We rent welding equipment to pipeline contractors, and our units come back dirty, dropped and wanted again the next day. We need a powered carriage that takes a MIG machine gun round a pipe on its own track and weaves the gun across the joint.

1. Volume is 200 sets a year. Factory cost must be at most €6,000 a set, with at most €20,000 of tooling.
2. It fits 42-inch pipe, 1,066.8 mm bare or about 1,074 mm over its coating, anywhere along the line and not only from an open end.
3. It makes a full lap either way at 50 to 2,300 mm/min, measured at the pipe.
4. While climbing it carries 27 kg (265 N) besides itself, and 4.5 kg at the gun mount.
5. It weaves up to 45 mm wide and follows a seam that wanders 45 mm either way. The gun crosses at 2,500 mm/min or more.
6. It takes our 400 A guns: straight 30 mm barrel, 8 mm liner, outside may be machined. The gun leans 10° along the seam and 25° across it, either way from square. It reaches the bare pipe and lifts 100 mm clear of the coating.
7. The set weighs at most 36 kg, and no single lift exceeds 15 kg. The carrying grip takes 150 N and a gloved hand.
8. It runs on 230 V and draws at most 120 W.
9. A stop button ends both travel and arc. The carriage must not run downhill when power fails.
10. The carriage comes off the track, and can be pushed along it, without tools. It works in spatter and grinding dust, and play from wear is taken up with ordinary spanners.

The maker is a mid-sized machine builder with its own machining, fabrication and electrical assembly. It has regular suppliers for castings, mouldings, profiles, sheet work, gears, heat treatment, coatings and circuit boards.

## Design

**What climbing and hanging demand**

Travel is hardest at the pipe's side, where all the weight pulls along the track. I allow 12 kg (118 N) for the carriage, plus 265 N of load and 45 N at the gun. With their centre about 0.74 m from the pipe's axis, the drive needs 428 × 0.74 = 317 N m about the pipe.

Holding on is hardest underneath. Half of 383 N hangs on each edge of the track. Gun, mount and payload (57 N) at full reach, 315 mm from the track's middle, add 57 × 361 / 92 = 224 N on the front edge. That makes 416 N. The gun hangs 234 mm along the track from the carriage's middle, beyond the wheels at 105 mm, so the nearest front wheel alone takes 224 × 339 / 210 + 96 = 458 N.

**Choosing track, drive and weave**

| Choice | Taken | Rejected, and why |
|---|---|---|
| Track | Rigid aluminium ring in two halves, 1,300 mm outside, 100 × 12 mm | A 1.5 mm steel band rolls up small, but is about 60 times softer than the ring's 9 mm web. Equal sag needs feet nearly four times as close. |
| Drive | Pinion on a rack | A friction wheel needs 490 N of pull. At a friction of 0.3 it must press with 1,600 N. |
| Weave | Straight slide | A 300 mm pendulum arm over 135 mm of stroke changes the gun's height by 7.7 mm. |
| Housings | Extruded, laser-cut and milled | Die castings would use up the tooling money at 200 a year. |

**Closing the ring round a pipe**

Two halves go on anywhere along the line and keep each lift small. A draw latch pulls a joint together, then two shoulder screws locate and clamp it. The screws stand 36 mm apart at one joint and 24 mm at the other, so the ring closes only with its racks in line.

Eight feet centre the ring. Collar nuts jack each foot by 7 mm either way, which covers 1,060 to 1,088 mm. Two 300 mm feet lie side by side at one joint and resist tipping by the gun. The other joint has no foot, so 90° of ring is free there. That makes setting quicker, but the sag there stays open until a load test. If it is too much, the end blocks at that joint already have the holes for two more long feet.

**Holding on, and letting go by hand**

Four V-wheels run in 90° grooves in the rail's edges. A 45° flank turns 458 N of hanging load into 458 N that spreads the carriage, so its two halves are sprung together. The cam acts through disc springs of 380 N, 57 mm toward the gun, and the front knob adds 760 N at the middle through eight discs of its own, nested in pairs. The loaded wheel gets 380 × 162 / 210 + 380 = 673 N of that, and about 590 N on a rail 0.3 mm narrow. Four discs at the knob would leave it only 400 N there, and the halves could part slightly at full load and reach. The knob's springs go solid after 0.6 mm, while the wheel reaches 3.2 mm into its groove. The rolling drag they add has to be measured.

With the knob undone, the cam lets the halves open by 8.1 mm: 9.1 mm of throw, less 1 mm that its springs take back. The wheel tips then stand 101.8 mm apart, and the carriage lifts straight off the 100 mm rail. The cam rests 12° past centre. The front wheels sit on eccentrics with 13 mm hexagons, which take up wear.

**Travel: motor to rack**

The gearmotor gives 5 N m at 60 rpm. A 20:40 gear pair makes that 10 N m at 30 rpm on a 17-tooth, module 2 pinion.

- Pull: 10 / 0.017 = 588 N at the rack.
- About the pipe: 5 × 2 × 660/17 × 0.9 = 349 N m, against 317 needed.
- Speed: π × 34 × 30 = 3,200 mm/min at the rack, or 2,600 at the pipe.
- Front bearing, a 6901: 626 × 88/77 = 715 N, about half its static rating.
- Brake: it sits before the 100:1 gearbox, so it must hold 317 / (77.6 × 100) = 0.041 N m.

Motor, gears and pinion share one carrier on two rods. A screw lifts it 6 mm. The teeth overlap by 4 mm, so the carriage then rolls freely. A felt wiper and a hood round the pinion keep dust out of the case.

**Weave and gun**

The arm is a 14 × 24 mm extrusion with a V along top and bottom, running between four small wheels. The upper two sit on eccentrics that reach through the wheel plate, so a 5.5 mm and a 13 mm spanner take up wear from outside. Its worm gearmotor gives 1 N m at 60 rpm on a 20 mm pinion: 100 N and 3,770 mm/min. A cone clutch frees the arm. A potentiometer on the arm's own rack still knows its position afterwards.

With the arm right out, the payload bends it by 57 N × 264 mm = 15 N m. At the pipe's side, across the arm's thin direction, that is 15,000 / 506 = 30 MPa and about 2 mm of droop. The droop runs along the seam, where it matters least.

Two slit clamps set the angles. A rack and knob set the height over 165 mm. A phenolic sleeve, rack and stops keep the live barrel away from the metal frame.

**How the pieces are made**

The cost aim leaves room for extrusion dies but not for casting dies. Motors, wheels, bearings and switches are bought.

| Pieces | Material | Process and what it asks |
|---|---|---|
| Half rings | 6061-T6 | Extruded, rolled, drilled; grooves and rack seat run the full length |
| Racks | C45 | Three laser-cut arcs a half, teeth milled; no large gear blank |
| Feet, case | 6063-T6 | Sawn profile, drilled |
| Weaver arm | 6061-T6 | Sawn profile, drilled, hard anodised for the wheels |
| Carriage halves, carrier, weaver housing, gun holder | 6061-T6 | Milled; corners take a cutter's radius |
| Lids, guards, control face | 5052-H32 | Laser-cut flat |
| Pinion shaft; gears | 42CrMo4; C45 | Turned, hobbed; travel teeth induction-hardened |
| Joint pins, rods, wheel bushes | Stainless 303 | Turned |
| Gun insulation | Phenolic laminate | Turned, or sawn and milled |

**Power, stop and cables**

A 24 V, 4.5 A supply feeds 2.8 A for travel, 0.6 A for weave, 0.3 A for the brake and about 0.1 A for the electronics. That is 3.8 A, or 91 W. At an assumed 85% efficiency the mains gives 107 W. With both motors at their own limits, 3.5 A and 0.9 A, it would be 24 × 4.8 / 0.85 = 136 W. So the controller holds the travel motor to 2.9 A while the weaver is driven, and the two together take at most 3.8 A.

There are two stop buttons, one in the case's rear wall and one in its front wall, on the gun's side. Their closed contacts, in series, feed the brake, the gun's trigger relay and the relay that supplies both motors. Opening either drops all three.

The gun cable is clamped to a post on the carriage, so the feeder's lead doesn't drag on the weaver. A 750 mm loop runs from there to the gun. The cables limit travel to one lap each way.

**Assembly and service**

1. Fit racks, end blocks and feet to each half ring.
2. Build the carrier with motor and gears, lower it on its rods in the drive base, and add the bridge and case.
3. Put the guide pins, the cam's tie bar with its springs, and the felt wiper in the rear half. Then fit the drive, inlet box, wired lid, guards and handle to it.
4. Build the weaver as a unit, bolt it on and plug it in. Add the cable post and rear wheels.
5. Set the carriage on the rail, close the front half, and fit cam, knob and gun mount.
6. Test earth, insulation, stop, brake and the pawl, which isn't in the model yet, then run a lap without an arc.

With the carriage off the track and the gun mount removed, the weaver comes off with three bolts and one plug. Two of the bolts are reached from below.

**Check against the brief**

| Need | Verdict |
|---|---|
| 1 Cost and tooling | Not costed. Extrusions, flat sheet and bought drives serve it, but quotes must be set against €6,000 a set and €20,000 of tooling before release. |
| 2 Pipe | Met: 1,060 to 1,088 mm, split ring |
| 3 Lap and speed | Met: one lap each way, 2,600 mm/min. Steady running at 50 to be tested. |
| 4 Loads | Drive has 10% in hand, but rolling drag, which the knob's springs raise, must still come out of that: to be tested. Hanging underneath at full reach, the wheel nearest the gun needs 458 N. It gets 673 N on a rail of nominal width and 590 N on a narrow one, 29% in hand: to be tested. Sag at the joint without a foot to be tested. |
| 5 Weave | Met with the gun square: 150 mm of stroke for 135 needed, 3,770 mm/min. Leaning toward the rail it has less: see 6. |
| 6 Gun | Barrel met: the sleeve takes 30 mm, and the rack's screw holes end 4.5 mm short of the 8 mm liner. Angles and lift met: 122 mm clear when square. Reach met, except that at both full angles together the nozzle can end 5 mm above the bare pipe; the wire bridges that. With the nozzle leaning 25° toward the rail, only about 50 mm of stroke clears the long feet. Does the buyer need all 135 mm at that lean? It takes an arm 85 mm longer, which loads the nearest front wheel with 57 × 446 / 92 × 339 / 210 + 96 = 542 N. Of the 590 N that it gets on a narrow rail that leaves 9% in hand, so it would need a load test. |
| 7 Mass and grip | Estimated 32 kg without the supply cord, carriage 12 kg, each half ring 9.7 kg; to be weighed. The cord is 10 m long and adds 2 kg. That makes 34 kg for the set and 14 kg for the carriage with its fixed cord, to be weighed again with the pawl and the weaver's wiper and sleeve on. With 40 m of cord, some 8 kg, the set would miss 36 kg and the carriage would be a 20 kg lift. Grip strength met: 7 MPa in the bar. Hand room is 43 mm along 106 mm of the bar, but 25 mm over the steering knob, so the gloved grip is to be tested. |
| 8 Supply | 107 W by estimate with every load at its rating; to be tested. With both motors at the limits that the controller sets, 3.8 A together, it is 24 × (3.8 + 0.4) / 0.85 = 119 W. That leaves nothing for a supply below the assumed 85%, so its efficiency must be measured. |
| 9 Stop and power failure | Circuit provided; brake to be tested. A button at the rear alone would be out of reach from the gun, so a second one, in series, is on the gun's side. With the pinion lifted out of the rack the brake holds nothing, so on a slope the carriage must be held by hand: missed. Still to be worked out is a sprung pawl that holds both ways, drops into the rack as the pinion lifts, and comes out only while a lever is held. Let go, it must catch the rolling carriage, a blow well above the standing pull of 490 N: to be tested. |
| 10 Hand release, dust, wear; drops | Release met. Adjustment met: the track wheels and the arm's wheels adjust with ordinary spanners. Eccentrics that ended inside the weaver would need a hexagon key and the wheel plate taken off, so the arm's have their hexagons and lock nuts outside. Dust can enter the weaver beside the arm: missed. A felt wiper must close the front gap, but the housing's notch stands only 1 mm clear above and below the arm and has to grow for it. A closed sleeve over the arm's tail must close the rear one, since the arm's end leaves that opening at full reach; its shape and fixing are still to be worked out. The rack is open and runs dry, so it needs brushing; its wear is to be tested. Surviving a drop isn't shown: the buyer must name a height, and a set must be dropped from it before release. |

The model that follows doesn't have the pawl, the weaver's wiper and sleeve, or the longer arm. I don't release it without the pawl; the wiper and the sleeve must be in before the first set is rented out.

design.py (build123d, millimetres) builds the pieces and their assembly, and ends with product, the parts list, where each made piece names the folder of its shop programs. Its other words: bodies: what moves as one, the first standing still; joins: how the copies of a body hold; joints: a tree, each at 0 in the pose drawn; stops: copies that meet at the end of a range; loops: pins that close a linkage; couples: gears, screws, belts and cables; cables: drawn only; order: each copy with the way it comes from, and how far; show: about six seconds of the product at work; along: threaded on before the wire is fixed; beside: lies by the product; carries: the load of its use; yearly: how many are made in a year; spec: the ratings, loads, sizes and flows of such a product; drives: what moves each axis; tools: tool points with their payload. Part 1 of 5:

FILE: design.py
"""Orbital pipe welding carriage: a rack-driven tractor with a linear weaver and a machine gun, on a split ring rail."""
import math
from collections import namedtuple
from functools import cache

from build123d import *


# ---------------------------------------------------------------- fastener standards
GLAND_M = 12
PITCH = {3: 0.5, 4: 0.7, 5: 0.8, 6: 1, 8: 1.25, GLAND_M: 1.5}  # ISO metric coarse, and a cable gland's fine thread
TAP_DRILL = {3: 2.5, 4: 3.3, 5: 4.2, 6: 5, 8: 6.8, GLAND_M: 10.5}
CLEARANCE = {3: 3.4, 4: 4.5, 5: 5.5, 6: 6.6, 8: 9}  # ISO 273, medium
CAP_HEAD = {3: 5.5, 4: 7, 5: 8.5, 6: 10, 8: 13}  # ISO 4762
BUTTON_HEAD, SUNK_HEAD, BUTTON_HIGH = 1.9, 2.24, 0.55  # ISO 7380 and ISO 10642, in thread diameters
NUT_FLATS, NUT_H, BOLT_HEAD_H = 10, 5.2, 4  # M6, ISO 4032 and ISO 4017
LEAD_IN = 0.4  # chamfer at bores and shaft ends
PRESS, SLIP, CLAMP_FIT = 0.06, 0.04, 0.01  # interference; play; play in a slit clamp (H7 on a ground g6)
BEARING_FIT, PIN_FIT = 0.005, 0.03  # interference of a bearing's inner ring (k5; the outer ring sits in H7), and of a ground pin in aluminium
POINT = math.tan(math.radians(31))  # a 118 degree drill point, height per radius
PRESSURE_ANGLE, BACKLASH = 20, 0.1
WASHER_8, SPRING_SHIM = (8.4, 16, 1.6), (6.2, 14, 1)  # bore, outside, thickness: the hard seats of the disc springs
Discs = namedtuple("Discs", "count outside bore thick free fitted nested", defaults=(1,))  # a pack of DIN 2093 disc springs, face to face, singly or nested, with its two heights
SPRING_BITE = 0.3  # a pack stands so far into the seat that it presses on
KNOB_SPRING = Discs(4, 16, 8.2, 0.6, 4.2, 3)  # 380 N, under the weaver's knob
LOCK_SPRING = Discs(8, 16, 8.2, 0.6, 6.6, 5.4, 2)  # 760 N, under the carriage's knob
KNOB_PACK, LOCK_PACK = KNOB_SPRING.fitted + 2 * WASHER_8[2], LOCK_SPRING.fitted + 2 * WASHER_8[2]

# ---------------------------------------------------------------- ring: origin on the pipe's axis, angles from the crown toward +x
LOOSE_Y = -355
RAIL_R, RAIL_W, RAIL_T = 650, 100, 12
GROOVE = 4  # depth of the 90 degree V in each edge
GROOVE_R = RAIL_R - RAIL_T / 2
WEB_R, WEB_W, WEB_SLOPE = 641, 84, 2  # the relieved inside of the section
RACK_MODULE, RACK_TEETH = 2, 660  # round the whole ring
RACK_Y, RACK_W, RACK_SEAT_R, RACK_SEAT_W = 6, 10, 647.5, 10.4
RACK_R = RACK_MODULE * RACK_TEETH / 2
RACK_BACKLASH, RACK_PIN = 0.15, (4, 12)  # a spring pin in the middle of each arc sets its place round the ring
RACK_SPAN, RACK_AT = 60, (-60, 0, 60)
RACK_END = 0.5  # each end stands back, so that the arcs butt neither each other nor at the ring's joints
RACK_SCREWS = (-24, -8, 8, 24)
FOOT_AT, FOOT_Y = (-45, 0, 45), 35
FOOT_R, FOOT_SIDE, FOOT_WALL, FOOT_L, FOOT_WINDOW = 537, 30, 3, 196, 20  # 42 inch pipe to ASME B36.10, 1074 over its coating; each foot sets by 7 either way
JOINT_FOOT_L, FOOT_SCREW_L, FOOT_PLAY = 300, 90, 0.2
SETTING_FLATS, SETTING_H, SETTING_D, SETTING_L = 13, 5.5, 10, 5.5  # a collar nut that turns in the foot's wall
CIRCLIP_GROOVE, CIRCLIP_SLOT, CIRCLIP_T, CIRCLIP_BAND, CIRCLIP_LUG = 9.6, 1.1, 1, 1.8, 3.3  # DIN 471, 10 x 1
BLOCK_W, BLOCK_L, BLOCK_H = 20, 82, 20
BLOCK_R = math.sqrt(WEB_R ** 2 - (BLOCK_W / 2) ** 2)
SPARE_AT, SPARE_PITCH = -23, 2.5  # four tapped holes in the loose half
END_R, END_H, END_SCREWS, END_SUNK = 585, 54, (16, 40), 0.5
JOINT_BOLT_R, JOINT_BOLT_Y, KEYED_BOLT_Y = 616, 18, 12  # the two joints differ, so that the ring closes only with its racks in line
FITTED_D, FITTED_L, FITTED_M, FITTED_THREAD, FITTED_HEAD = 10, 40, 8, 13, (16, 7)  # ISO 7379 shoulder screw
JOINT_GRIP, JOINT_SEAT_D = 34, 17  # its shoulder reaches 6 into the other half
PIN_R, PIN_Z, PIN_D, PIN_L, PIN_END_D, PIN_BODY = 598, END_H / 2, 12, 180, 10, 106
CLIP_6 = (6, 12, 0.7)  # DIN 6799: groove, outside, thickness
LATCH_AT = (-688, -60, 0)

# ---------------------------------------------------------------- tractor: origin on the rail's face under its middle, z outward
CARRIAGE_AT = 11 * 360 / RACK_TEETH
CARRIAGE_L, CARRIAGE_Y, CARRIAGE_R = 280, 95, 8
UNDER, DECK, CHEEK_Z, CHEEK_T = 14, 29, -12, 10
SPLIT_Y, SPLIT_GAP, FRONT_TOP = -58, 1, 28
WINDOW_W, WINDOW_Y, WINDOW_Z, WINDOW_R, WINDOW_PLAY = 52, -10, 6, 6, 0.3  # for the pinion's housing and its carrier
WIPER_W, WIPER_Y, WIPER_T, WIPER_SEAT, WIPER_GRIP = 66, -17, 3, 2.6, 0.2  # a felt seal round them
PIVOT_R, PIVOT_X, SET_PITCH = 659, 107, 11  # the brackets stand in hole set D
PIVOT_Z = math.sqrt(PIVOT_R ** 2 - PIVOT_X ** 2) - RAIL_R
WHEEL_AT = math.degrees(math.asin(PIVOT_X / PIVOT_R))
HOLE_SETS = [(PIVOT_X + (k - 3) * SET_PITCH, PIVOT_Z + rise) for k, rise in enumerate((0, 0, 0, 0, 1.5, 6))]  # A to F, for rings from 630 to 6000 across
WHEEL_D, WHEEL_APEX, WHEEL_W, WHEEL_BORE, WHEEL_RACE = 30, 15.8, 11, 10, 15
WHEEL_Y = RAIL_W / 2 - GROOVE + WHEEL_APEX + 0.02
SHIM_T, SHIM_D = 1, 14
BRACKET_W, BRACKET_L, BRACKET_H, BRACKET_R = 28, 34, 16, 6
BRACKET_UNDER = GROOVE_R + WHEEL_W / 2 + SHIM_T - PIVOT_R
BUSH_FLANGE, BUSH_FLATS, BUSH_THROW = 4, 13, 0.75
GUIDE_X, GUIDE_Z, GUIDE_D, GUIDE_L, GUIDE_IN = 100, 21, 8, 60, 25
CAM_X, CAM_Y, CAM_D, CAM_HEAD, CAM_TOP = 55, -72, 18, 24, 54
CAM_THROW, CAM_PIN, CAM_PAST, CAM_SWING = 5, 8, 12, 160  # shut 12 degrees past centre, where the tie spring holds it against 9 N at the lever
CAM_PIN_AT = (-CAM_THROW * math.sin(math.radians(CAM_PAST)), -CAM_THROW * math.cos(math.radians(CAM_PAST)))
CAM_OPEN = CAM_THROW * (math.cos(math.radians(CAM_PAST)) - math.cos(math.radians(CAM_SWING - CAM_PAST)))
LEVER_Z, LEVER_L, LEVER_GRIP, LEVER_GRIP_L, LEVER_D = 46, 112, 12, 62, 8
STOP_D, STOP_L, STOP_AT = 6, 40, 30
TIE_W, TIE_T, TIE_X, TIE_FRONT, TIE_SLOT, TIE_LUG = 24, 6, 57, -84.5, 7, (12, 14)
TIE_PLAY = 0.15  # the tie bar's strap slides so far under the two halves
TIE_WINDOW, TIE_WINDOW_R, TIE_PIN_Z, TIE_PIN = (-50, -25), 3.2, 21.5, (6, 40)
TIE_SPRING = Discs(8, 12.5, 6.2, 0.7, 8, 7)  # 380 N on the wheels, and from 270 to 480 N where the rail is 0.3 narrower or wider
TIE_LUG_Y = TIE_WINDOW[0] + SPRING_SHIM[2] + TIE_SPRING.fitted
LOCK_D, LOCK_H, LOCK_STUD, LOCK_THREAD = 36, 18, 60, 20  # the knob screws into the rear half: it adds to the wheels' preload, and keeps the halves shut without the cam

BASE_T = 8
CASE_W, CASE_L, CASE_R, CASE_WALL, CASE_TOP = 172, 176, 8, 3, 146
CASE_Y, CASE_Z = SPLIT_Y + CASE_L / 2, DECK + BASE_T
CASE_REAR = SPLIT_Y + CASE_L
PORT_IN, PORT_BOSS = 7, 9  # screw ports in the corners
PORTS = [(i * (CASE_W / 2 - PORT_IN), CASE_Y + j * (CASE_L / 2 - PORT_IN)) for i in (-1, 1) for j in (-1, 1)]
RIB_Y, RIB_W, RIB_T = (-13, 92), 10, 6
BASE_SCREWS = [(x, y) for x in (-76, 76) for y in (-15, 50)]
LID_T, PANEL_T = 3, 2
LID_TOP = CASE_TOP + LID_T
PANEL_W, PANEL_L, PANEL_Y, PANEL_EDGE = 152, 128, 24, 5
PANEL_SCREWS = [(i * (PANEL_W / 2 - PANEL_EDGE), PANEL_Y + j * (PANEL_L / 2 - PANEL_EDGE)) for i in (-1, 1) for j in (-1, 1)]
FACE_POTS, STEERING_AT = [(-58, -23), (-28, -23)], (-28, 62)  # travel speed and weave width; steering
STEERING_D, STEERING_DEPTH, STEERING_BUSH, STEERING_HOLE, STEERING_TURNS = 22, 18, 9, 9.3, 3
REAR_POTS, REAR_POT_Z = (-54, -26, 28), 135  # weave speed and the two dwells
POT_HOLE, POT_TAB, POT_TAB_HOLE, POT_D, POT_DEPTH, POT_LUGS = 7.3, 7.8, 3, 16.5, 8.5, 17.5
KNOB_D, KNOB_H = 16, 16
READOUT_AT, READOUT, READOUT_BODY, READOUT_DEPTH = (50, 15), (34, 46), (28, 40), 12
DIRECTION_AT, TOGGLE_HOLE = (8, -48), 6.2
PATTERN_AT, WELD_AT = (-22, -48), (38, -48)  # beside it in the lid
TRIGGER_AT, WEAVER_SOCKET_AT, STOP_BUTTON_AT, SOCKET_HOLE = (-40, 66), (32, 72), (-36, 102), 16.2  # two GX16 sockets and a stop button in the rear wall
FRONT_STOP_AT = (60, 112)  # the second stop button, in the front wall
STOP_BUTTON_D, STOP_BUTTON_H, STOP_BUTTON_DEPTH, STOP_BUTTON_TRAVEL = 30, 27, 19.5, 4
GUARD_T, GUARD_Y, GUARD_Z, GUARD_FRONT, GUARD_SCREW_Z, GUARD_R = 4, (-36, 102), 130, 162, 140, 6
SPACER_D, SPACER_L = 14, 18
HANDLE_Y, HANDLE_Z, HANDLE_D, HANDLE_BOSS = 62, 205, 22, 13  # 43 of room for a gloved hand
HANDLE_L = CASE_W + SPACER_L
INLET_X, INLET_Y, INLET_H, INLET_WALL, INLET_R, INLET_BOSS = (-134, -CASE_W / 2), (-45, 65), 41, 3, 4, 6
INLET_SCREWS = [(INLET_X[0] + INLET_BOSS, INLET_Y[0] + INLET_BOSS), (INLET_X[0] + INLET_BOSS, INLET_Y[1] - INLET_BOSS)]
MAIN_SWITCH_AT, FUSE_AT, INLET_HOLE, GLAND_AT, GLAND_HOLE = (-112, 40), (-114, -20), 12.2, (8, 48), 20.2
MAINS_WAY, WAY_D = (-32, 52), 10  # cable hole, y and z
SUPPLY, SUPPLY_HOLES, SUPPLY_Z = (129, 97, 30), (105, 77), 86.5
EARTH_AT, INLET_EARTH_AT, LID_EARTH_AT, EARTH_STUD_L = (-36, -44), (-100, 12), (-58, 15), 12
CASE_EARTH_AT, DECK_EARTH_AT = (-40, 62), (-98, -22)  # in the front wall, and under the inlet box
HOT_CHIP_AT, GAP_PAD = (-3, -30), (16, 16, 7)  # the travel motor's bridge sheds its 2.2 W (2.8 A in 0.28 ohm, hot) through the pad into the base
DRIVE_BOARD, DRIVE_BOARD_AT, DRIVE_BOARD_LIFT = (50, 124), (54, 16), 6
CONTROL_BOARD, CONTROL_BOARD_AT, CONTROL_BOARD_DROP = (72, 54), (-4, 21), 12
BOARD_T, BOARD_EDGE, BOARD_HOLE, BOARD_R = 1.6, 4, 3.2, 2
PLUG_PITCH = {"PH": 2, "XH": 2.5, "VH": 3.96, "NV": 5}  # JST series
DRIVE_PLUGS = {"supply": (7, -55), "stop": (-8, -55), "front stop": (17, -43), "motor": (-3, -43), "brake": (-19, -12), "encoder": (-19, 2), "ribbon": (18, 4),
               "trigger": (-19, 45), "weaver": (0, 54)}
CONTROL_PLUGS = {"speed": (-21, 22), "width": (-7, 22), "direction": (7, 22), "readout": (21, 22), "ribbon": (29, 0),
                 "weave speed": (-21, -22), "steering": (-31, -6), "left dwell": (-7, -22), "right dwell": (7, -22), "pattern": (21, -22)}
CORD_D, COIL_AT, COIL_R, COIL_TURNS, COIL_LAYERS = 12, (-465, 425), (148, 248), 7, 1  # 10 m of cord, with the run up to the carriage
MAINS_PLUG_AT, MAINS_PLUG_D, MAINS_PLUG_L = (-455, 368), 40, 60

# Travel drive: 100:1 gearmotor, 20:40 spur stage, 17-tooth pinion; 30 rpm gives 3200 mm/min and 10 N m gives 590 N
PINION_TEETH, PINION_W, PINION_Y = 17, 12, RACK_Y - 6
PINION_Z = RACK_R - RAIL_R + RACK_MODULE * PINION_TEETH / 2
GEAR_MODULE, WHEEL_TEETH, MOTOR_TEETH, GEAR_W, GEAR_HUB, GEAR_HUB_L = 1.5, 40, 20, 8, 20, 7
MOTOR_Z = PINION_Z + GEAR_MODULE * (WHEEL_TEETH + MOTOR_TEETH) / 2
MOTOR_D, MOTOR_GEARBOX, MOTOR_CAN, BRAKE_L, ENCODER_L = 42, 50, 67, 18, 8
MOTOR_SHAFT, MOTOR_FLAT, MOTOR_OUT, MOTOR_BOSS, MOTOR_BOSS_H, MOTOR_PCD = 8, 7, 22, 25, 2.5, 32
KEY_W, KEY_TOP, KEYWAY_TOP = 3, 5.2, 5.4  # the travel motor's key, from its axis
MOTOR_SCREWS = [(MOTOR_PCD / 2 * math.cos(math.radians(a)), MOTOR_PCD / 2 * math.sin(math.radians(a))) for a in (45, 135, 225, 315)]
CARRIER_Y, CARRIER_T, CARRIER_W, CARRIER_Z, CARRIER_WEB = 81, 16, 92, (46, 114), 6
CARRIER_REAR = CARRIER_Y + CARRIER_T
MOTOR_Y, GEAR_Y = CARRIER_REAR - CARRIER_WEB, CARRIER_REAR + 1
Bearing = namedtuple("Bearing", "bore outside race shoulder")
FRONT_BEARING, REAR_BEARING, BEARING_W, BEARING_FLOAT = Bearing(12, 24, 15.8, 15), Bearing(10, 22, 13.8, 13), 6, 0.2  # 6901 and 6900
BEARING_Y, SHAFT_RELIEF = (14, CARRIER_REAR - BEARING_W), 11.8
TUBE_W, TUBE_Z, TUBE_SEAT, TUBE_BORE = WINDOW_W - 2 * WINDOW_PLAY, (11, 49), 28, 20  # it fills the window, in mesh and lifted
TUBE_SCREWS = [(x, z - PINION_Z) for x in (-19.5, 19.5) for z in (22, 41)]
HOOD_D, HOOD_Y, HOOD_Z, HOOD_CAP_T = 40, (-1, 13), 17, 3
HOOD_SCREWS = [(x, 44 - PINION_Z) for x in (-21.5, 21.5)]
TONGUE_Z, TONGUE_R, LIP_Z, LIP_T = WINDOW_Z + 0.5, 4.2, -1, 3.7  # the lip shuts the gap that opens under the lifted tongue
GEAR_PIN, HOLDER_PIN = 3, 4  # ISO 8752
ROD_X, ROD_D, ROD_COLLAR, ROD_SUNK, ROD_TOP_SUNK = 38, 10, 16, 3, 2
ROD_Y = CARRIER_Y + CARRIER_T / 2
CLUTCH_LIFT, CLUTCH_Y, CLUTCH_D, CLUTCH_COLLAR, CLUTCH_COLLAR_T, CLUTCH_TOP = 6, 104, 8, 13, 3, 158
BRIDGE_Z, BRIDGE_T, BRIDGE_Y = CARRIER_Z[1] + CLUTCH_LIFT, 6, (80, 113)
NUT_Z, NUT_BLOCK, NUT_SCREW_X = 104, (40, 14, 10), 14
DIAL_D, DIAL_H, DIAL_BORE = 24, 11, 6
GEAR_ROOM, GEAR_ROOM_Y = 68, (96, 114)
COVER_W, COVER_Y, COVER_WALL, COVER_SCREWS = 92, 95.2, 3, ((-41, 106), (41, 106))

# Cable anchor
POST_AT, POST_D, POST_L, LUG_R, ANCHOR_TURN = (66, 154), 22, 83.5, 14, 28
ANCHOR_D, ANCHOR_L, ANCHOR_BORE, ANCHOR_FLAT, ANCHOR_GROOVES = 46, 50, 24, 21, (-21, -15, 12, 18)
ANCHOR_Z = CASE_Z + POST_L + ANCHOR_FLAT
CONNECTOR_L, CONNECTOR_HEAD, CONNECTOR_SPIGOT = 85, (46, 50, 36), (40, 26, 26)

# ---------------------------------------------------------------- weaver: origin on its pinion's axis, at the carriage's top
WEAVER_AT = (129, -20, DECK)
HOUSING_X, HOUSING_Y, HOUSING_H, HOUSING_STEP = 33, (-51, 72, 114), 90, 42
HOUSING_BACK, HOUSING_WALL, HOUSING_END, HOUSING_FLOOR, HOUSING_R = 10, 8, 10, 3, 6.5
SHELF_Z, SHELF_X, SHELF_Y, SHELF_CUT, HUB_SLOT = 37, 19, (-19, 41), 11, 18
HOUSING_SCREWS, HOUSING_BOLT = ((-28, -2), (-28, 58)), (1, 109)
PLATE_T, WEAVER_LID_T = 6, 4
PLATE_SCREWS = [(-47, 12), (-47, 80), (68, 80), (109, 12)]
WEAVER_GLAND_AT, WEAVER_LEAD = (23, 30), 5  # x and z in the rear wall
WEAVER_LID_SCREWS = [(-28, -30), (-28, 55), (0, -47), (0, 68)]
WORM_BOX, WORM_END, WORM_CAN, WORM_CAN_L, WORM_OUT = (58, 40, 33), 18, 31.5, 52, 15
WORM_SCREWS = [(x, y) for x in (-15, 15) for y in (-13, 35)]
WEAVE_MODULE, WEAVE_TEETH, WEAVE_W = 1, 20, 8  # 60 rpm gives 3770 mm/min and 1 N m gives 100 N
ARM_X, ARM_Z, ARM_Y, ARM_W, ARM_H, ARM_APEX = 24, 57, (-167, 160), 14, 24, 13
WEAVE_OUT, WEAVE_IN = 105, 45  # 50 of steering each way and 50 of weave, all of it clear of the joint feet
ARM_NOTCH = (8, 26)  # from x, height
STOP_GROOVE_Y, STOP_GROOVE_W, STOP_GROOVE_DEPTH = 42, 9, 2.5  # the rear stop's head runs in the wheel plate
ARM_STOPS = (HOUSING_Y[0] - WEAVE_IN - CAP_HEAD[4] / 2, STOP_GROOVE_Y + WEAVE_OUT + CAP_HEAD[4] / 2)
BAR, ARM_RACK_Y, ARM_RACK_GAPS, BAR_END = 8, (-96, 126), (-26, 36), 6  # first and last tooth gap
ROLLER_D, ROLLER_APEX, ROLLER_W, ROLLER_BORE, ROLLER_RACE, ROLLER_HUB = 22, 8, 8, 8, 11, 9
ROLLER_Y, ROLLER_Z, ROLLER_FLATS, ROLLER_THROW = (-31, 52), ARM_APEX + ROLLER_APEX + 0.02, 10, 0.5
ECCENTRIC_D, ECCENTRIC_FLANGE, ECCENTRIC_FLATS, ECCENTRIC_END = 8, 14, 5.5, 5  # the shank and its hexagon reach through the wheel plate
ROLLER_FLANGE = HOUSING_X - ARM_X - ROLLER_HUB / 2
HUB_Z, HUB_D, HUB_TOP, HUB_SCREW_Z = 39, 17, 72, 46
CONE_D, CONE_ANGLE = 12, 10  # at the pinion's top; 0.6 N m at the knob sets the springs, and the clutch then passes 1.6 N m or more
SENSOR_Y, SENSOR_POST_L, SENSOR_PLATE_X, SENSOR_PLATE_W, SENSOR_PLATE_T = -9 * math.pi * WEAVE_MODULE, 25, (-19, 9), 26, 2  # a potentiometer on the arm's rack
SENSOR_POSTS, SENSOR_WAY, SENSOR_WAY_D = [(-15, SENSOR_Y + y) for y in (-9, 9)], (-19, SENSOR_Y), 6
SENSOR_Z = HOUSING_H + WEAVER_LID_T - SENSOR_POST_L
SLEEVE_D, SLEEVE_BORE, STAR_Z, STAR_D, STAR_H, STAR_IN, STUD_L = 16, 13, 150, 54, 26, 12, 100
TOWER_D, TOWER_H, TOWER_BORE, TOWER_FLANGE, TOWER_FLANGE_T, TOWER_PCD = 26, 48, 18, 44, 5, 35
TOWER_SCREWS = [(TOWER_PCD / 2 * math.cos(math.radians(a)), TOWER_PCD / 2 * math.sin(math.radians(a))) for a in (60, 180, 300)]
TOWER_BUSH, TOWER_BUSH_L = 20, 12
NOSE_D, NOSE_COLLAR, NOSE_COLLAR_L, NOSE_L, NOSE_FORK, NOSE_SLOT = 18, 22, 7, 43, 4, ARM_W + 0.2

# ---------------------------------------------------------------- gun mount: origins on the clamp's and the gun's axes
LEAD_ANGLE = 6
CLAMP_SIDE, CLAMP_Z, CLAMP_R, CLAMP_SLIT = 32, (-26, 39), 3, 2
WING_AT, LEVER_AT = 18, 14  # the screws, from their bores
GUN_ROD_Z, GUN_ROD_D, GUN_ROD_X, GUN_ROD_IN, GUN_X = 17, 14, -18, 12, 80
HOLDER_R, HOLDER_H, HOLDER_BORE, HOLDER_LEFT, HOLDER_RIGHT = 22, 30, 35, (32, 28), (27, 14)
HOLDER_REAR, HOLDER_KEY = (-16, 18, 42), (8.2, 22.5)
INSULATOR_FLANGE, INSULATOR_FLANGE_T, INSULATOR_SLOT = 39, 2, 9
GUN_D, GUN_Z, GUN_TIP, GUN_FLAT = 30, (-62, 186), -115, 14
GUN_DOWN, GUN_UP = 155, 10  # the nozzle reaches 18 under the pipe's coating, for the root pass
HEIGHT_STOP_D, HEIGHT_STOP_H, HEIGHT_STOP_SEAT = 12, 7, 4  # insulating cups round the heads of the rack's screws
GUN_RACK_SCREWS = (-HOLDER_H / 2 - GUN_UP - HEIGHT_STOP_D / 2, HOLDER_H / 2 + GUN_DOWN + HEIGHT_STOP_D / 2)
GUN_RACK_GAPS = (-6, 53)
HEIGHT_TEETH, HEIGHT_W, HEIGHT_BORE, HEIGHT_JOURNAL = 17, 10, 20, 6
DRAG_SPRING = Discs(2, 12.5, 6.2, 0.35, 1.6, 1.2)  # 125 N on the pinion's faces hold 25 N at the gun, which weighs 8
HEIGHT_Y = GUN_FLAT + BAR - WEAVE_MODULE + WEAVE_MODULE * HEIGHT_TEETH / 2
BOOT_R, BOOT_BEND, BOOT_TURN, BOOT_STRAIGHT, BOOT_D, GUN_CABLE = 50, 95, 105, 32, 32, 20
BOOT_TIE_AT, BOOT_TIE_W, BOOT_TIE_T, BOOT_TIE_HEAD = 70, 7.6, 1.2, (5, 11, 9)

# ---------------------------------------------------------------- holes
Bore = namedtuple("Bore", "at along d depth through thread thread_l ream mouth seat", defaults=(False, 0, 0, False, 0, None))
UP, DOWN, RIGHT, LEFT, BACK, FORE = (0, 0, 1), (0, 0, -1), (1, 0, 0), (-1, 0, 0), (0, 1, 0), (0, -1, 0)


def drilled(at, along, d, depth, through=True):
    return Bore(at, along, d, depth, through)


def cleared(at, along, m, depth, seat=0):
    """A clearance hole for an M screw; seat: the depth of a counterbore for its cap head."""
    return Bore(at, along, CLEARANCE[m], depth, True, seat=(CAP_HEAD[m] + 1, seat) if seat else None)


def sunk(at, along, m, depth, below=0.0):
    """A clearance hole with a 90 degree countersink for ISO 10642, the head so far below the face."""
    return Bore(at, along, CLEARANCE[m], depth, True, mouth=SUNK_HEAD * m + 2 * below)


def tapped(at, along, m, length, through=False):
    """A tapped hole; a blind one is drilled two pitches deeper than its thread."""
    return Bore(at, along, TAP_DRILL[m], length + (0 if through else 2 * PITCH[m]), through, m, length, mouth=m + LEAD_IN)


def reamed(at, along, d, depth, through=True):
    return Bore(at, along, d, depth, through, ream=True, mouth=d + 2 * LEAD_IN)


def radial(angle, r, y, way):
    """The mouth and the direction of a hole in the ring, inward (way -1) or outward (way 1)."""
    s, c = math.sin(math.radians(angle)), math.cos(math.radians(angle))
    return (r * s, y, r * c), (way * s, 0, way * c)


def cutter(hole):
    """What the tools of a hole take away."""
    r = (hole.thread or hole.d) / 2
    if hole.seat:
        side = [(hole.seat[0] / 2, -0.5), (hole.seat[0] / 2, hole.seat[1]), (r, hole.seat[1])]
    elif hole.mouth:
        side = [(hole.mouth / 2 + 0.5, -0.5), (r, hole.mouth / 2 - r)]
    else:
        side = [(r, -0.5)]
    if hole.through:
        side += [(r, hole.depth + 0.5), (0, hole.depth + 0.5)]
    elif hole.thread:
        side += [(r, hole.thread_l), (hole.d / 2, hole.thread_l), (hole.d / 2, hole.depth), (0, hole.depth + hole.d / 2 * POINT)]
    else:
        side += [(r, hole.depth), (0, hole.depth + r * POINT)]
    return Plane(hole.at, z_dir=hole.along).location * Rot(0, 0, 45) * Solid.revolve(Face(Wire.make_polygon([(x, 0, z) for x, z in [(0, -0.5), *side]])), 360, Axis.Z)


def drill(holes):
    """Cuts the holes in the piece that is being built."""
    if holes:
        add([cutter(hole) for hole in holes], mode=Mode.SUBTRACT)


def seats(place, holes, below=0.0):
    """Where the screws of these holes stand: under the head, z out of the hole."""
    return [place * Plane(Vector(h.at) + Vector(h.along) * (h.seat[1] if h.seat else below), z_dir=-Vector(h.along)).location for h in holes]


# ---------------------------------------------------------------- turned outlines and gears
def steps(start, *lands, inside=False, ends=(LEAD_IN, LEAD_IN)):
    """Points (r, z) of a stepped shaft or bore from z = start; lands are (diameter, z where it ends). Both ends get a lead-in."""
    points, way = [], 1 if inside else -1
    for d, to in lands:
        points += [(d / 2, start), (d / 2, to)]
        start = to
    (r0, z0), (r1, z1) = points[0], points[-1]
    first = [(r0 + way * ends[0], z0), (r0, z0 + ends[0])] if ends[0] else [points[0]]
    last = [(r1, z1 - ends[1]), (r1 + way * ends[1], z1)] if ends[1] else [points[-1]]
    return first + points[1:-1] + last


def half_section(outside, inside=None):
    """The sketch that is revolved about z."""
    with BuildSketch(Plane.XZ) as section:
        Polygon(*outside, *(inside[::-1] if inside else [(0, outside[-1][1]), (0, outside[0][1])]), align=None)
    return section.sketch


def gear_outline(module, teeth):
    """An involute spur gear with a tooth on +x."""
    pitch = module * teeth / 2
    base, tip, root = pitch * math.cos(math.radians(PRESSURE_ANGLE)), pitch + module, pitch - 1.25 * module
    involute = lambda r: math.tan(a := math.acos(min(base / r, 1))) - a
    half = lambda r: (math.pi * module - BACKLASH) / 4 / pitch + involute(pitch) - involute(r)
    point = lambda r, a: Vector(r * math.cos(a), r * math.sin(a))
    low, edges = max(base, root), []
    for k in range(teeth):
        a, b = 2 * math.pi * k / teeth, 2 * math.pi * (k + 1) / teeth
        for way in (-1, 1):
            edges.append(Edge.make_three_point_arc(*[point(r, a + way * half(r)) for r in (low, (low + tip) / 2, tip)]))
            if low > root:
                edges.append(Edge.make_line(point(root, a + way * half(low)), point(low, a + way * half(low))))
        edges.append(Edge.make_three_point_arc(point(tip, a - half(tip)), point(tip, a), point(tip, a + half(tip))))
        edges.append(Edge.make_three_point_arc(point(root, a + half(low)), point(root, (a + b) / 2), point(root, b - half(low))))
    return Face(Wire.combine(edges)[0])


def rack_gaps(module, first, last):
    """The tooth gaps of a straight rack along x, its tips on z = 0 and a gap at each whole pitch."""
    slope, half = math.tan(math.radians(PRESSURE_ANGLE)), (math.pi * module + BACKLASH) / 4
    top, floor = half + module * slope, half - 1.25 * module * slope
    with BuildSketch(Plane.XZ) as gaps:
        with Locations(*[(k * math.pi * module, 0) for k in range(first, last + 1)]):
            Polygon((-top, 0), (-floor, -2.25 * module), (floor, -2.25 * module), (top, 0), align=None)
    return gaps.sketch


def between(x0, x1, y0, y1, r=0.0, mode=Mode.ADD):
    """A rectangle by its edges, in the sketch that is being drawn."""
    with Locations(((x0 + x1) / 2, (y0 + y1) / 2)):
        RectangleRounded(x1 - x0, y1 - y0, r, mode=mode) if r else Rectangle(x1 - x0, y1 - y0, mode=mode)


def corners(size, at=(0, 0)):
    """The four screw holes of a board."""
    return [(at[0] + i * (size[0] / 2 - BOARD_EDGE), at[1] + j * (size[1] / 2 - BOARD_EDGE)) for i in (-1, 1) for j in (-1, 1)]


LOW, HIGH = (Align.CENTER, Align.CENTER, Align.MIN), (Align.CENTER, Align.CENTER, Align.MAX)


# ================================================================ ring
RAIL_SECTION = [  # (radius, y) of the extrusion
    (RAIL_R, -RAIL_W / 2), (RAIL_R, RACK_Y - RACK_SEAT_W / 2), (RACK_SEAT_R, RACK_Y - RACK_SEAT_W / 2),
    (RACK_SEAT_R, RACK_Y + RACK_SEAT_W / 2), (RAIL_R, RACK_Y + RACK_SEAT_W / 2), (RAIL_R, RAIL_W / 2),
    (GROOVE_R + GROOVE, RAIL_W / 2), (GROOVE_R, RAIL_W / 2 - GROOVE), (GROOVE_R - GROOVE, RAIL_W / 2),
    (RAIL_R - RAIL_T, RAIL_W / 2), (RAIL_R - RAIL_T, WEB_W / 2 + WEB_SLOPE), (WEB_R, WEB_W / 2),
    (WEB_R, -WEB_W / 2), (RAIL_R - RAIL_T, -WEB_W / 2 - WEB_SLOPE), (RAIL_R - RAIL_T, -RAIL_W / 2),
    (GROOVE_R - GROOVE, -RAIL_W / 2), (GROOVE_R, GROOVE - RAIL_W / 2), (GROOVE_R + GROOVE, -RAIL_W / 2)]
RAIL_FOOT_HOLES = [sunk(*radial(a, RAIL_R, y, -1), 6, RAIL_R - WEB_R) for a in FOOT_AT for y in (-FOOT_Y, FOOT_Y)]
RAIL_END_HOLES = {(side, z): [sunk((side * math.sqrt(RAIL_R ** 2 - z ** 2), y, z), (-side, 0, 0), 6, RAIL_R - WEB_R + 0.5, END_SUNK)
                              for y in (-FOOT_Y, FOOT_Y)] for side in (-1, 1) for z in END_SCREWS}
RAIL_RACK_HOLES = [cleared(*radial(a + b, WEB_R, RACK_Y, 1), 4, RACK_SEAT_R - WEB_R) for a in RACK_AT for b in RACK_SCREWS]
RAIL_PIN_HOLES = [drilled(*radial(a, WEB_R, RACK_Y, 1), RACK_PIN[0], RACK_SEAT_R - WEB_R) for a in RACK_AT]
RAIL_HOLES = RAIL_FOOT_HOLES + sum(RAIL_END_HOLES.values(), []) + RAIL_RACK_HOLES + RAIL_PIN_HOLES
LOOSE_RAIL_HOLES = RAIL_HOLES + [tapped(*radial(SPARE_AT + k * SPARE_PITCH / 2, RAIL_R, y, -1), 8, RAIL_R - WEB_R, True) for k in (-1, 1) for y in (-FOOT_Y, FOOT_Y)]


def make_half_ring(holes=RAIL_HOLES):
    with BuildPart() as rail:
        with BuildSketch():
            Polygon(*RAIL_SECTION, align=None)
        revolve(axis=Axis((0, 0, 0), FORE), revolution_arc=180)
        drill(holes)
    return rail.part


def make_loose_half_ring():
    return make_half_ring(LOOSE_RAIL_HOLES)


# The rack lies flat, about the ring's axis, with its middle on +y
RACK_HOLES = [tapped((RACK_SEAT_R * math.sin(math.radians(a)), RACK_SEAT_R * math.cos(math.radians(a)), 0),
                     (math.sin(math.radians(a)), math.cos(math.radians(a)), 0), 4, 7) for a in RACK_SCREWS]
RACK_HOLES.append(drilled((0, RACK_SEAT_R, 0), BACK, RACK_PIN[0], RACK_PIN[1] + 0.5 - (RACK_SEAT_R - WEB_R), False))
RACK_GAPS = round(RACK_TEETH * RACK_SPAN / 360)


def make_rack(holes=RACK_HOLES):
    """An arc of the ring's gear; the gaps end in a full radius."""
    angle, tip, root = math.radians(PRESSURE_ANGLE), RACK_R + RACK_MODULE, RACK_R - 1.25 * RACK_MODULE
    half = lambda r: math.pi * RACK_MODULE / 4 + RACK_BACKLASH / 2 + (r - RACK_R) * math.tan(angle)
    radius = half(root) * math.cos(angle) / (1 - math.sin(angle))
    flank = [(half(r), r) for r in (root + radius * (1 - math.sin(angle)), tip + 0.5)]
    with BuildSketch() as gap:
        Polygon(*flank, *[(-x, y) for x, y in flank[::-1]], align=None)
        with Locations((0, root + radius)):
            Circle(radius)
    with BuildPart() as rack:
        with BuildSketch():
            Circle(tip)
            Circle(RACK_SEAT_R, mode=Mode.SUBTRACT)
            side, apex = 2 * tip * math.tan(math.radians(RACK_SPAN / 2)), RACK_END / math.sin(math.radians(RACK_SPAN / 2))
            Polygon((0, apex), (side, apex + 2 * tip), (-side, apex + 2 * tip), align=None, mode=Mode.INTERSECT)
            with PolarLocations(0, RACK_GAPS + 1, -RACK_SPAN / 2, RACK_SPAN, endpoint=True):
                add(gap.sketch, mode=Mode.SUBTRACT)
        extrude(amount=RACK_W / 2, both=True)
        drill(holes)
    return rack.part


FOOT_BLOCK_HOLES = [tapped((0, y, 0), DOWN, 6, BLOCK_H, True) for y in (-FOOT_Y, FOOT_Y)]


def make_foot_block(holes=FOOT_BLOCK_HOLES):
    with BuildPart() as block:
        Box(BLOCK_W, BLOCK_L, BLOCK_H, align=HIGH)
        drill(holes)
    return block.part


FOOT_HOLES = [hole for y in (-FOOT_Y, FOOT_Y) for hole in (drilled((0, y, FOOT_SIDE), DOWN, SETTING_D + 0.5, FOOT_WALL), drilled((0, y, 0), UP, FOOT_WINDOW, FOOT_WALL))]


def make_foot(length=FOOT_L):
    """Bears on the pipe with its face z = 0; the setting nuts' circlips go in through that face."""
    with BuildPart() as foot:
        with BuildSketch(Plane.XZ):
            with Locations((0, FOOT_SIDE / 2)):
                Rectangle(FOOT_SIDE, FOOT_SIDE)
                Rectangle(FOOT_SIDE - 2 * FOOT_WALL, FOOT_SIDE - 2 * FOOT_WALL, mode=Mode.SUBTRACT)
        extrude(amount=length / 2, both=True)
        drill(FOOT_HOLES)
    return foot.part


def make_joint_foot():
    """Stands 1 clear of the joint's plane: the two lie side by side in the closed ring."""
    return make_foot(JOINT_FOOT_L)


SETTING_GROOVE = -FOOT_WALL - FOOT_PLAY
SETTING_NUT = steps(-SETTING_L, (SETTING_D, SETTING_GROOVE - CIRCLIP_SLOT), (CIRCLIP_GROOVE, SETTING_GROOVE), (SETTING_D, 0),
                    (SETTING_FLATS / math.cos(math.pi / 6), SETTING_H), ends=(0.3, 1))
SETTING_NUT_HOLES = [tapped((0, 0, -SETTING_L), UP, 6, SETTING_L + SETTING_H, True)]


def make_setting_nut():
    """Jacks its foot against the pipe; the lock nut jams it from above, and open spanners reach both with the ring in place."""
    with BuildPart() as nut:
        revolve(half_section(SETTING_NUT), Axis.Z)
        with BuildSketch():
            RegularPolygon(SETTING_FLATS / 2, 6, major_radius=False)
        extrude(amount=SETTING_L + SETTING_H, both=True, mode=Mode.INTERSECT)
        drill(SETTING_NUT_HOLES)
    return nut.part


END_FACE = lambda z: math.sqrt(WEB_R ** 2 - z ** 2) - PIN_R  # the block's origin lies under its pin, in the joint's plane
JOINT_PILOT = FITTED_L - JOINT_GRIP + 2


def joint_seats(bolt_y):
    return [(JOINT_BOLT_R - PIN_R, y) for y in (-bolt_y, bolt_y)]


def end_block_holes(bolt_y):
    other, own = joint_seats(bolt_y)
    return [reamed((0, -BLOCK_L / 2, PIN_Z), BACK, PIN_D, BLOCK_L),
            *[drilled((END_R - PIN_R, y, END_SCREWS[0]), RIGHT, CLEARANCE[6], 34, False) for y in (-FOOT_Y, FOOT_Y)],
            *[tapped((END_FACE(z), y, z), LEFT, 6, 22, z == END_SCREWS[0]) for z in END_SCREWS for y in (-FOOT_Y, FOOT_Y)],
            tapped((0, 0, END_H), DOWN, 5, END_H - PIN_Z - PIN_D / 2 + 1, True),
            reamed((*own, JOINT_GRIP), DOWN, FITTED_D + 0.1, JOINT_GRIP),
            reamed((*other, 0), UP, FITTED_D + 0.1, JOINT_PILOT, False),  # takes the other half's bolt
            tapped((*other, JOINT_GRIP), DOWN, FITTED_M, JOINT_GRIP - JOINT_PILOT, True)]


def make_end_block(bolt_y=JOINT_BOLT_Y, holes=True):
    """Two shoulder screws, one from each side, locate a joint and clamp it shut."""
    with BuildPart() as block:
        with BuildSketch(Plane.XZ):
            between(END_R - PIN_R, RAIL_R - PIN_R, 0, END_H)
            with Locations((-PIN_R, 0)):
                Circle(WEB_R, mode=Mode.INTERSECT)
        extrude(amount=BLOCK_L / 2, both=True)
        with Locations(*[(x, y, JOINT_GRIP) for x, y in joint_seats(bolt_y)]):
            Cylinder(JOINT_SEAT_D / 2, END_H, align=LOW, mode=Mode.SUBTRACT)
        drill(end_block_holes(bolt_y) if holes else ())
    return block.part


def make_keyed_end_block():
    """Its bolts stand closer, and don't enter a plain end block."""
    return make_end_block(KEYED_BOLT_Y)


JOINT_PIN = steps(-PIN_L / 2, (PIN_END_D, -PIN_BODY / 2), (PIN_D - SLIP, PIN_BODY / 2), (PIN_END_D, PIN_L / 2), ends=(1, 1))


def make_joint_pin():
    """The draw latch goes over the two pins of a joint and pulls it together for its bolts."""
    with BuildPart() as pin:
        revolve(half_section(JOINT_PIN), Axis.Z)
    return pin.part


# ================================================================ carriage
def hole_sets(side):
    return [cleared((i * x, side * CARRIAGE_Y, z), (0, -side, 0), 6, CHEEK_T) for i in (-1, 1) for x, z in HOLE_SETS]


BASE_BOLTS = [cleared((x, y, UNDER), UP, 6, DECK - UNDER, 7) for x, y in BASE_SCREWS]
INLET_BOLTS = [cleared((x, y, UNDER), UP, 4, DECK - UNDER, 7) for x, y in INLET_SCREWS]
WEAVER_BOLTS = [cleared((WEAVER_AT[0] + x, WEAVER_AT[1] + y, UNDER), UP, 5, DECK - UNDER, 6) for x, y in HOUSING_SCREWS]
REAR_HALF_HOLES = [
    *BASE_BOLTS, *INLET_BOLTS, *WEAVER_BOLTS, *hole_sets(1),
    tapped((WEAVER_AT[0] + HOUSING_BOLT[0], WEAVER_AT[1] + HOUSING_BOLT[1], DECK), DOWN, 5, 10),
    tapped((*DECK_EARTH_AT, DECK), DOWN, 4, 8), tapped((0, SPLIT_Y, GUIDE_Z), BACK, 8, LOCK_THREAD),
    reamed((TIE_X, SPLIT_Y, TIE_PIN_Z), BACK, TIE_PIN[0] - PIN_FIT, TIE_PIN[1] + 1, False),
    *[reamed((x, SPLIT_Y, GUIDE_Z), BACK, GUIDE_D - PIN_FIT, GUIDE_IN + 1, False) for x in (-GUIDE_X, GUIDE_X)]]


def make_rear_half(holes=REAR_HALF_HOLES):
    with BuildPart() as half:
        with BuildSketch(Plane.XY.offset(CHEEK_Z)) as plan:
            between(-CARRIAGE_L / 2, CARRIAGE_L / 2, SPLIT_Y, CARRIAGE_Y)
            fillet(plan.vertices().group_by(Axis.Y)[-1], CARRIAGE_R / 2)
        extrude(amount=DECK - CHEEK_Z)
        with BuildSketch(Plane.XY.offset(CHEEK_Z)):  # room for the rail and the wheel brackets
            between(-CARRIAGE_L, CARRIAGE_L, SPLIT_Y, CARRIAGE_Y - CHEEK_T)
        extrude(amount=UNDER - CHEEK_Z, mode=Mode.SUBTRACT)
        with BuildSketch(Plane.XY.offset(WINDOW_Z)):
            between(-WINDOW_W / 2, WINDOW_W / 2, WINDOW_Y, 2 * CARRIAGE_Y, WINDOW_R)
        extrude(amount=DECK - WINDOW_Z, mode=Mode.SUBTRACT)
        with BuildSketch(Plane.XY.offset(DECK)):  # seat of the wiper
            between(-WIPER_W / 2, WIPER_W / 2, WIPER_Y, 2 * CARRIAGE_Y, WINDOW_R)
        extrude(amount=-WIPER_SEAT, mode=Mode.SUBTRACT)
        with BuildSketch(Plane.XY.offset(DECK)):  # room for the tie bar's lug and its spring
            between(TIE_X - TIE_W / 2 - WINDOW_PLAY, TIE_X + TIE_W / 2 + WINDOW_PLAY, *TIE_WINDOW, TIE_WINDOW_R)
        extrude(amount=UNDER - DECK, mode=Mode.SUBTRACT)
        drill(holes)
    return half.part


FRONT_L = CARRIAGE_Y + SPLIT_Y - SPLIT_GAP
STOP_SIDE = (LEVER_D + STOP_D) / 2
CAM_STOPS = [(CAM_X + math.cos(a) * STOP_AT - math.sin(a) * side, CAM_Y + math.sin(a) * STOP_AT + math.cos(a) * side)
             for a, side in ((math.pi, -STOP_SIDE), (math.radians(180 + CAM_SWING), STOP_SIDE))]
FRONT_HALF_HOLES = [
    *hole_sets(-1),
    *[reamed((x, SPLIT_Y - SPLIT_GAP, GUIDE_Z), FORE, GUIDE_D + 0.1, FRONT_L) for x in (-GUIDE_X, GUIDE_X)],
    cleared((0, -CARRIAGE_Y, GUIDE_Z), BACK, 8, FRONT_L),
    reamed((CAM_X, CAM_Y, FRONT_TOP), DOWN, CAM_D, FRONT_TOP - UNDER),
    *[reamed((x, y, FRONT_TOP), DOWN, STOP_D - PIN_FIT, FRONT_TOP - UNDER) for x, y in CAM_STOPS]]


def make_front_half(holes=FRONT_HALF_HOLES):
    with BuildPart() as half:
        with BuildSketch(Plane.XY.offset(CHEEK_Z)) as plan:
            between(-CARRIAGE_L / 2, CARRIAGE_L / 2, -CARRIAGE_Y, SPLIT_Y - SPLIT_GAP)
            fillet(plan.vertices().group_by(Axis.Y)[0], CARRIAGE_R - 2)
        extrude(amount=FRONT_TOP - CHEEK_Z)
        with BuildSketch(Plane.XY.offset(CHEEK_Z)):
            between(-CARRIAGE_L, CARRIAGE_L, CHEEK_T - CARRIAGE_Y, 0)
        extrude(amount=UNDER - CHEEK_Z, mode=Mode.SUBTRACT)
        drill(holes)
    return half.part


AXLE_Y = CARRIAGE_Y - CHEEK_T - WHEEL_Y
BRACKET_HOLES = [tapped((0, 0, 0), BACK, 6, 12), tapped((0, AXLE_Y, BRACKET_UNDER), UP, 6, BRACKET_H, True)]


def make_wheel_bracket(holes=BRACKET_HOLES):
    """Swivels about its screw in the cheek until the wheel stands square to the rail."""
    with BuildPart() as bracket:
        with BuildSketch(Plane.XY.offset(BRACKET_UNDER)) as plan:
            between(-BRACKET_W / 2, BRACKET_W / 2, 0, BRACKET_L)
            fillet(plan.vertices().group_by(Axis.Y)[-1], BRACKET_R)
        extrude(amount=BRACKET_H)
        drill(holes)
    return bracket.part


def bush_outline(flats, flange, d, length, hexagon):
    return steps(-flange, (flats / math.cos(math.pi / 6) if hexagon else flats + 1, 0), (d - SLIP / 2, length), ends=(0.3, 0.3))


def axle_bush(flats, flange, d, length, m, throw):
    """A wheel's bush, its flange under z = 0; with a throw it is an eccentric with a hexagon."""
    with BuildPart() as bush:
        revolve(half_section(bush_outline(flats, flange, d, length, throw)), Axis.Z)
        if throw:
            with BuildSketch(Plane.XY.offset(-flange)):
                RegularPolygon(flats / 2, 6, major_radius=False)
            extrude(amount=flange + length, mode=Mode.INTERSECT)
        drill([drilled((throw, 0, -flange), UP, m + 0.2, flange + length)])
    return bush.part


WHEEL_BUSH = (BUSH_FLATS, BUSH_FLANGE, WHEEL_BORE, WHEEL_W - 0.2, 6)
ROLLER_BUSH = (ROLLER_FLATS, ROLLER_FLANGE, ROLLER_BORE, ROLLER_HUB - 0.2, 4)


def make_wheel_bush():
    return axle_bush(*WHEEL_BUSH, 0)


def make_wheel_eccentric():
    return axle_bush(*WHEEL_BUSH, BUSH_THROW)


TIE_HOLES = [reamed((0, TIE_LUG_Y + TIE_LUG[0], TIE_PIN_Z - UNDER), FORE, TIE_PIN[0] + 0.1, TIE_LUG[0])]


def make_tie_bar(holes=TIE_HOLES):
    """The cam's pin runs in its slot, and its lug pulls on the rear half through the tie spring."""
    with BuildPart() as bar:
        with BuildSketch(Plane.XY.offset(-TIE_PLAY)):
            between(-TIE_W / 2, TIE_W / 2, TIE_FRONT, TIE_LUG_Y + TIE_LUG[0])
            with Locations((0, CAM_Y + CAM_PIN_AT[1])):
                SlotCenterToCenter(TIE_SLOT, CAM_PIN, mode=Mode.SUBTRACT)
        extrude(amount=TIE_PLAY - TIE_T)
        with BuildSketch(Plane.XY.offset(-TIE_PLAY)):
            between(-TIE_W / 2, TIE_W / 2, TIE_LUG_Y, TIE_LUG_Y + TIE_LUG[0])
        extrude(amount=TIE_PLAY + TIE_LUG[1])
        drill(holes)
    return bar.part


CAM_FOOT = UNDER - TIE_T - 0.2 - FRONT_TOP  # the cam's origin is under its head
CAM_SHOULDER = UNDER + 0.2 - FRONT_TOP
CAM_OUTLINE = steps(CAM_FOOT, (CAM_D - SLIP, 0), (CAM_HEAD, CAM_TOP - FRONT_TOP), ends=(0, 1.5))
CAM_HOLES = [tapped((*CAM_PIN_AT, CAM_FOOT), UP, 4, 9), tapped((-CAM_HEAD / 2, 0, LEVER_Z - FRONT_TOP), RIGHT, 8, 15)]


def make_cam(holes=CAM_HOLES):
    with BuildPart() as cam:
        revolve(half_section(CAM_OUTLINE), Axis.Z)
        with BuildSketch(Plane.XY.offset(CAM_FOOT)):
            Circle(CAM_D)
            with Locations(CAM_PIN_AT):
                Circle((CAM_PIN - 2 * SLIP) / 2, mode=Mode.SUBTRACT)
        extrude(amount=CAM_SHOULDER - CAM_FOOT, mode=Mode.SUBTRACT)
        drill(holes)
    return cam.part


LEVER_THREAD, LEVER_NUT = (0, 18), (13, 4, 8)  # the lock nut: ISO 4035 M8
CAM_LEVER = steps(0, (LEVER_D, LEVER_L - LEVER_GRIP_L), (LEVER_GRIP, LEVER_L), ends=(0.9, 2))


def make_cam_lever():
    with BuildPart() as lever:
        revolve(half_section(CAM_LEVER), Axis.Z)
    return lever.part


# ================================================================ drive case
BASE_CASE_HOLES = [sunk((x, y, 0), UP, 4, BASE_T) for x, y in PORTS]
BASE_ROD_HOLES = [sunk((x, ROD_Y, 0), UP, 5, BASE_T) for x in (-ROD_X, ROD_X)]
BASE_COVER_HOLES = [cleared((x, y, BASE_T), DOWN, 4, BASE_T) for x, y in COVER_SCREWS]
BASE_POST_HOLES = [cleared((*POST_AT, 0), UP, 8, BASE_T)]
BASE_HOLES = [
    *BASE_CASE_HOLES, *BASE_ROD_HOLES, *BASE_COVER_HOLES, *BASE_POST_HOLES,
    *[tapped((x, y, BASE_T), DOWN, 6, BASE_T, True) for x, y in BASE_SCREWS],
    *[tapped((x, y, BASE_T), DOWN, 3, BASE_T, True) for x, y in corners(DRIVE_BOARD, DRIVE_BOARD_AT)],
    tapped((*EARTH_AT, BASE_T), DOWN, 4, BASE_T, True)]


def make_drive_base(holes=BASE_HOLES):
    with BuildPart() as base:
        with BuildSketch() as plan:
            between(-CASE_W / 2, CASE_W / 2, SPLIT_Y, CASE_REAR, CASE_R)
            between(POST_AT[0] - LUG_R, POST_AT[0] + POST_D / 2 + 0.5, CASE_Y, POST_AT[1] + LUG_R, 10)  # lug for the cable anchor
            fillet([v for v in plan.vertices() if abs(v.Y - CASE_REAR) < 0.01 and abs(v.X - POST_AT[0] + LUG_R) < 0.01], WINDOW_R)
            between(-WINDOW_W / 2, WINDOW_W / 2, HOOD_Y[0] - HOOD_CAP_T - WINDOW_PLAY, GEAR_ROOM_Y[1], 0.5, Mode.SUBTRACT)
            between(-GEAR_ROOM / 2, GEAR_ROOM / 2, *GEAR_ROOM_Y, 2, Mode.SUBTRACT)
        extrude(amount=BASE_T)
        with Locations((-ROD_X, ROD_Y, BASE_T), (ROD_X, ROD_Y, BASE_T)):  # pilots of the guide rods
            Cylinder(ROD_D / 2, ROD_SUNK, align=HIGH, mode=Mode.SUBTRACT)
        drill(holes)
    return base.part


CASE_H = CASE_TOP - CASE_Z
CASE_SUPPLY_HOLES = [sunk((-CASE_W / 2, y, SUPPLY_Z + k * SUPPLY_HOLES[1] / 2 - CASE_Z), RIGHT, 3, RIB_T) for y in RIB_Y for k in (-1, 1)]

CASE_HOLES = [
    *CASE_SUPPLY_HOLES,
    *[tapped((x, y, z), way, 4, 12) for x, y in PORTS for z, way in ((0, UP), (CASE_H, DOWN))],
    *[tapped((i * CASE_W / 2, y, GUARD_SCREW_Z - CASE_Z), (-i, 0, 0), 5, RIB_T, True) for i in (-1, 1) for y in RIB_Y],
    drilled((-CASE_W / 2, MAINS_WAY[0], MAINS_WAY[1] - CASE_Z), RIGHT, WAY_D, CASE_WALL),
    drilled((CASE_EARTH_AT[0], SPLIT_Y, CASE_EARTH_AT[1] - CASE_Z), BACK, 4, CASE_WALL),
    drilled((FRONT_STOP_AT[0], SPLIT_Y, FRONT_STOP_AT[1] - CASE_Z), BACK, SOCKET_HOLE, CASE_WALL),
    *[drilled((x, CASE_REAR, z - CASE_Z), FORE, d, CASE_WALL) for (x, z), d in (
        *[(at, SOCKET_HOLE) for at in (TRIGGER_AT, WEAVER_SOCKET_AT, STOP_BUTTON_AT)],
        *[((x, REAR_POT_Z), POT_HOLE) for x in REAR_POTS], *[((x, REAR_POT_Z + POT_TAB), POT_TAB_HOLE) for x in REAR_POTS])]]


def case_section():
    """The extrusion: a tube with a screw port in each corner and two ribs on each side wall."""
    x, front, rear = CASE_W / 2 - CASE_WALL, SPLIT_Y + CASE_WALL, CASE_REAR - CASE_WALL
    with BuildSketch() as room:
        between(-x, x, front, rear)
        with Locations(*[(i * x, y) for i in (-1, 1) for y in (front, rear)]):
            Rectangle(2 * PORT_BOSS, 2 * PORT_BOSS, mode=Mode.SUBTRACT)
        with Locations(*[(i * x, y) for i in (-1, 1) for y in RIB_Y]):
            Rectangle(2 * (RIB_T - CASE_WALL), RIB_W, mode=Mode.SUBTRACT)
        fillet(room.vertices(), 1)
    with BuildSketch() as section:
        between(-CASE_W / 2, CASE_W / 2, SPLIT_Y, CASE_REAR, CASE_R)
        add(room.sketch, mode=Mode.SUBTRACT)
        with Locations(*PORTS):
            Circle(TAP_DRILL[4] / 2, mode=Mode.SUBTRACT)
    return section.sketch


def make_drive_case(holes=CASE_HOLES):
    with BuildPart() as case:
        extrude(case_section(), CASE_H)
        drill(holes)
    return case.part


LID_CASE_HOLES = [cleared((x, y, LID_T), DOWN, 4, LID_T) for x, y in PORTS]
LID_HOLES = [*[tapped((x, y, LID_T), DOWN, 3, LID_T, True) for x, y in PANEL_SCREWS], drilled((*LID_EARTH_AT, LID_T), DOWN, 4, LID_T),
             *[drilled((x, y, LID_T), DOWN, 4.2, LID_T) for x, y in corners(CONTROL_BOARD, CONTROL_BOARD_AT)]]


def make_case_lid(holes=LID_HOLES):
    with BuildPart() as lid:
        with BuildSketch():
            between(-CASE_W / 2, CASE_W / 2, SPLIT_Y, CASE_REAR, CASE_R)
            for x, y in FACE_POTS:  # windows under the face
                between(x - 9.5, x + POT_LUGS + 4, y - 10, y + 10, 6, Mode.SUBTRACT)
            with Locations(READOUT_AT):
                RectangleRounded(READOUT_BODY[0] + 3, READOUT_BODY[1] + 3, 2, mode=Mode.SUBTRACT)
            for spots, d in ((PORTS, CLEARANCE[4]), ([STEERING_AT], STEERING_D + 2), ([DIRECTION_AT, PATTERN_AT, WELD_AT], TOGGLE_HOLE), ([(0, CLUTCH_Y)], CLUTCH_D + 0.6)):
                with Locations(*spots):
                    Circle(d / 2, mode=Mode.SUBTRACT)
        extrude(amount=LID_T)
        drill(holes)
    return lid.part


def make_control_face():
    with BuildPart() as face:
        with BuildSketch():
            between(-PANEL_W / 2, PANEL_W / 2, PANEL_Y - PANEL_L / 2, PANEL_Y + PANEL_L / 2, 3)
            with Locations(READOUT_AT):
                Rectangle(READOUT_BODY[0] + 0.5, READOUT_BODY[1] + 0.5, mode=Mode.SUBTRACT)
            for spots, d in ((PANEL_SCREWS, CLEARANCE[3]), (FACE_POTS, POT_HOLE), ([STEERING_AT], STEERING_HOLE),
                             ([(x, y + POT_TAB) for x, y in (*FACE_POTS, STEERING_AT)], POT_TAB_HOLE)):
                with Locations(*spots):
                    Circle(d / 2, mode=Mode.SUBTRACT)
        extrude(amount=PANEL_T)
    return face.part
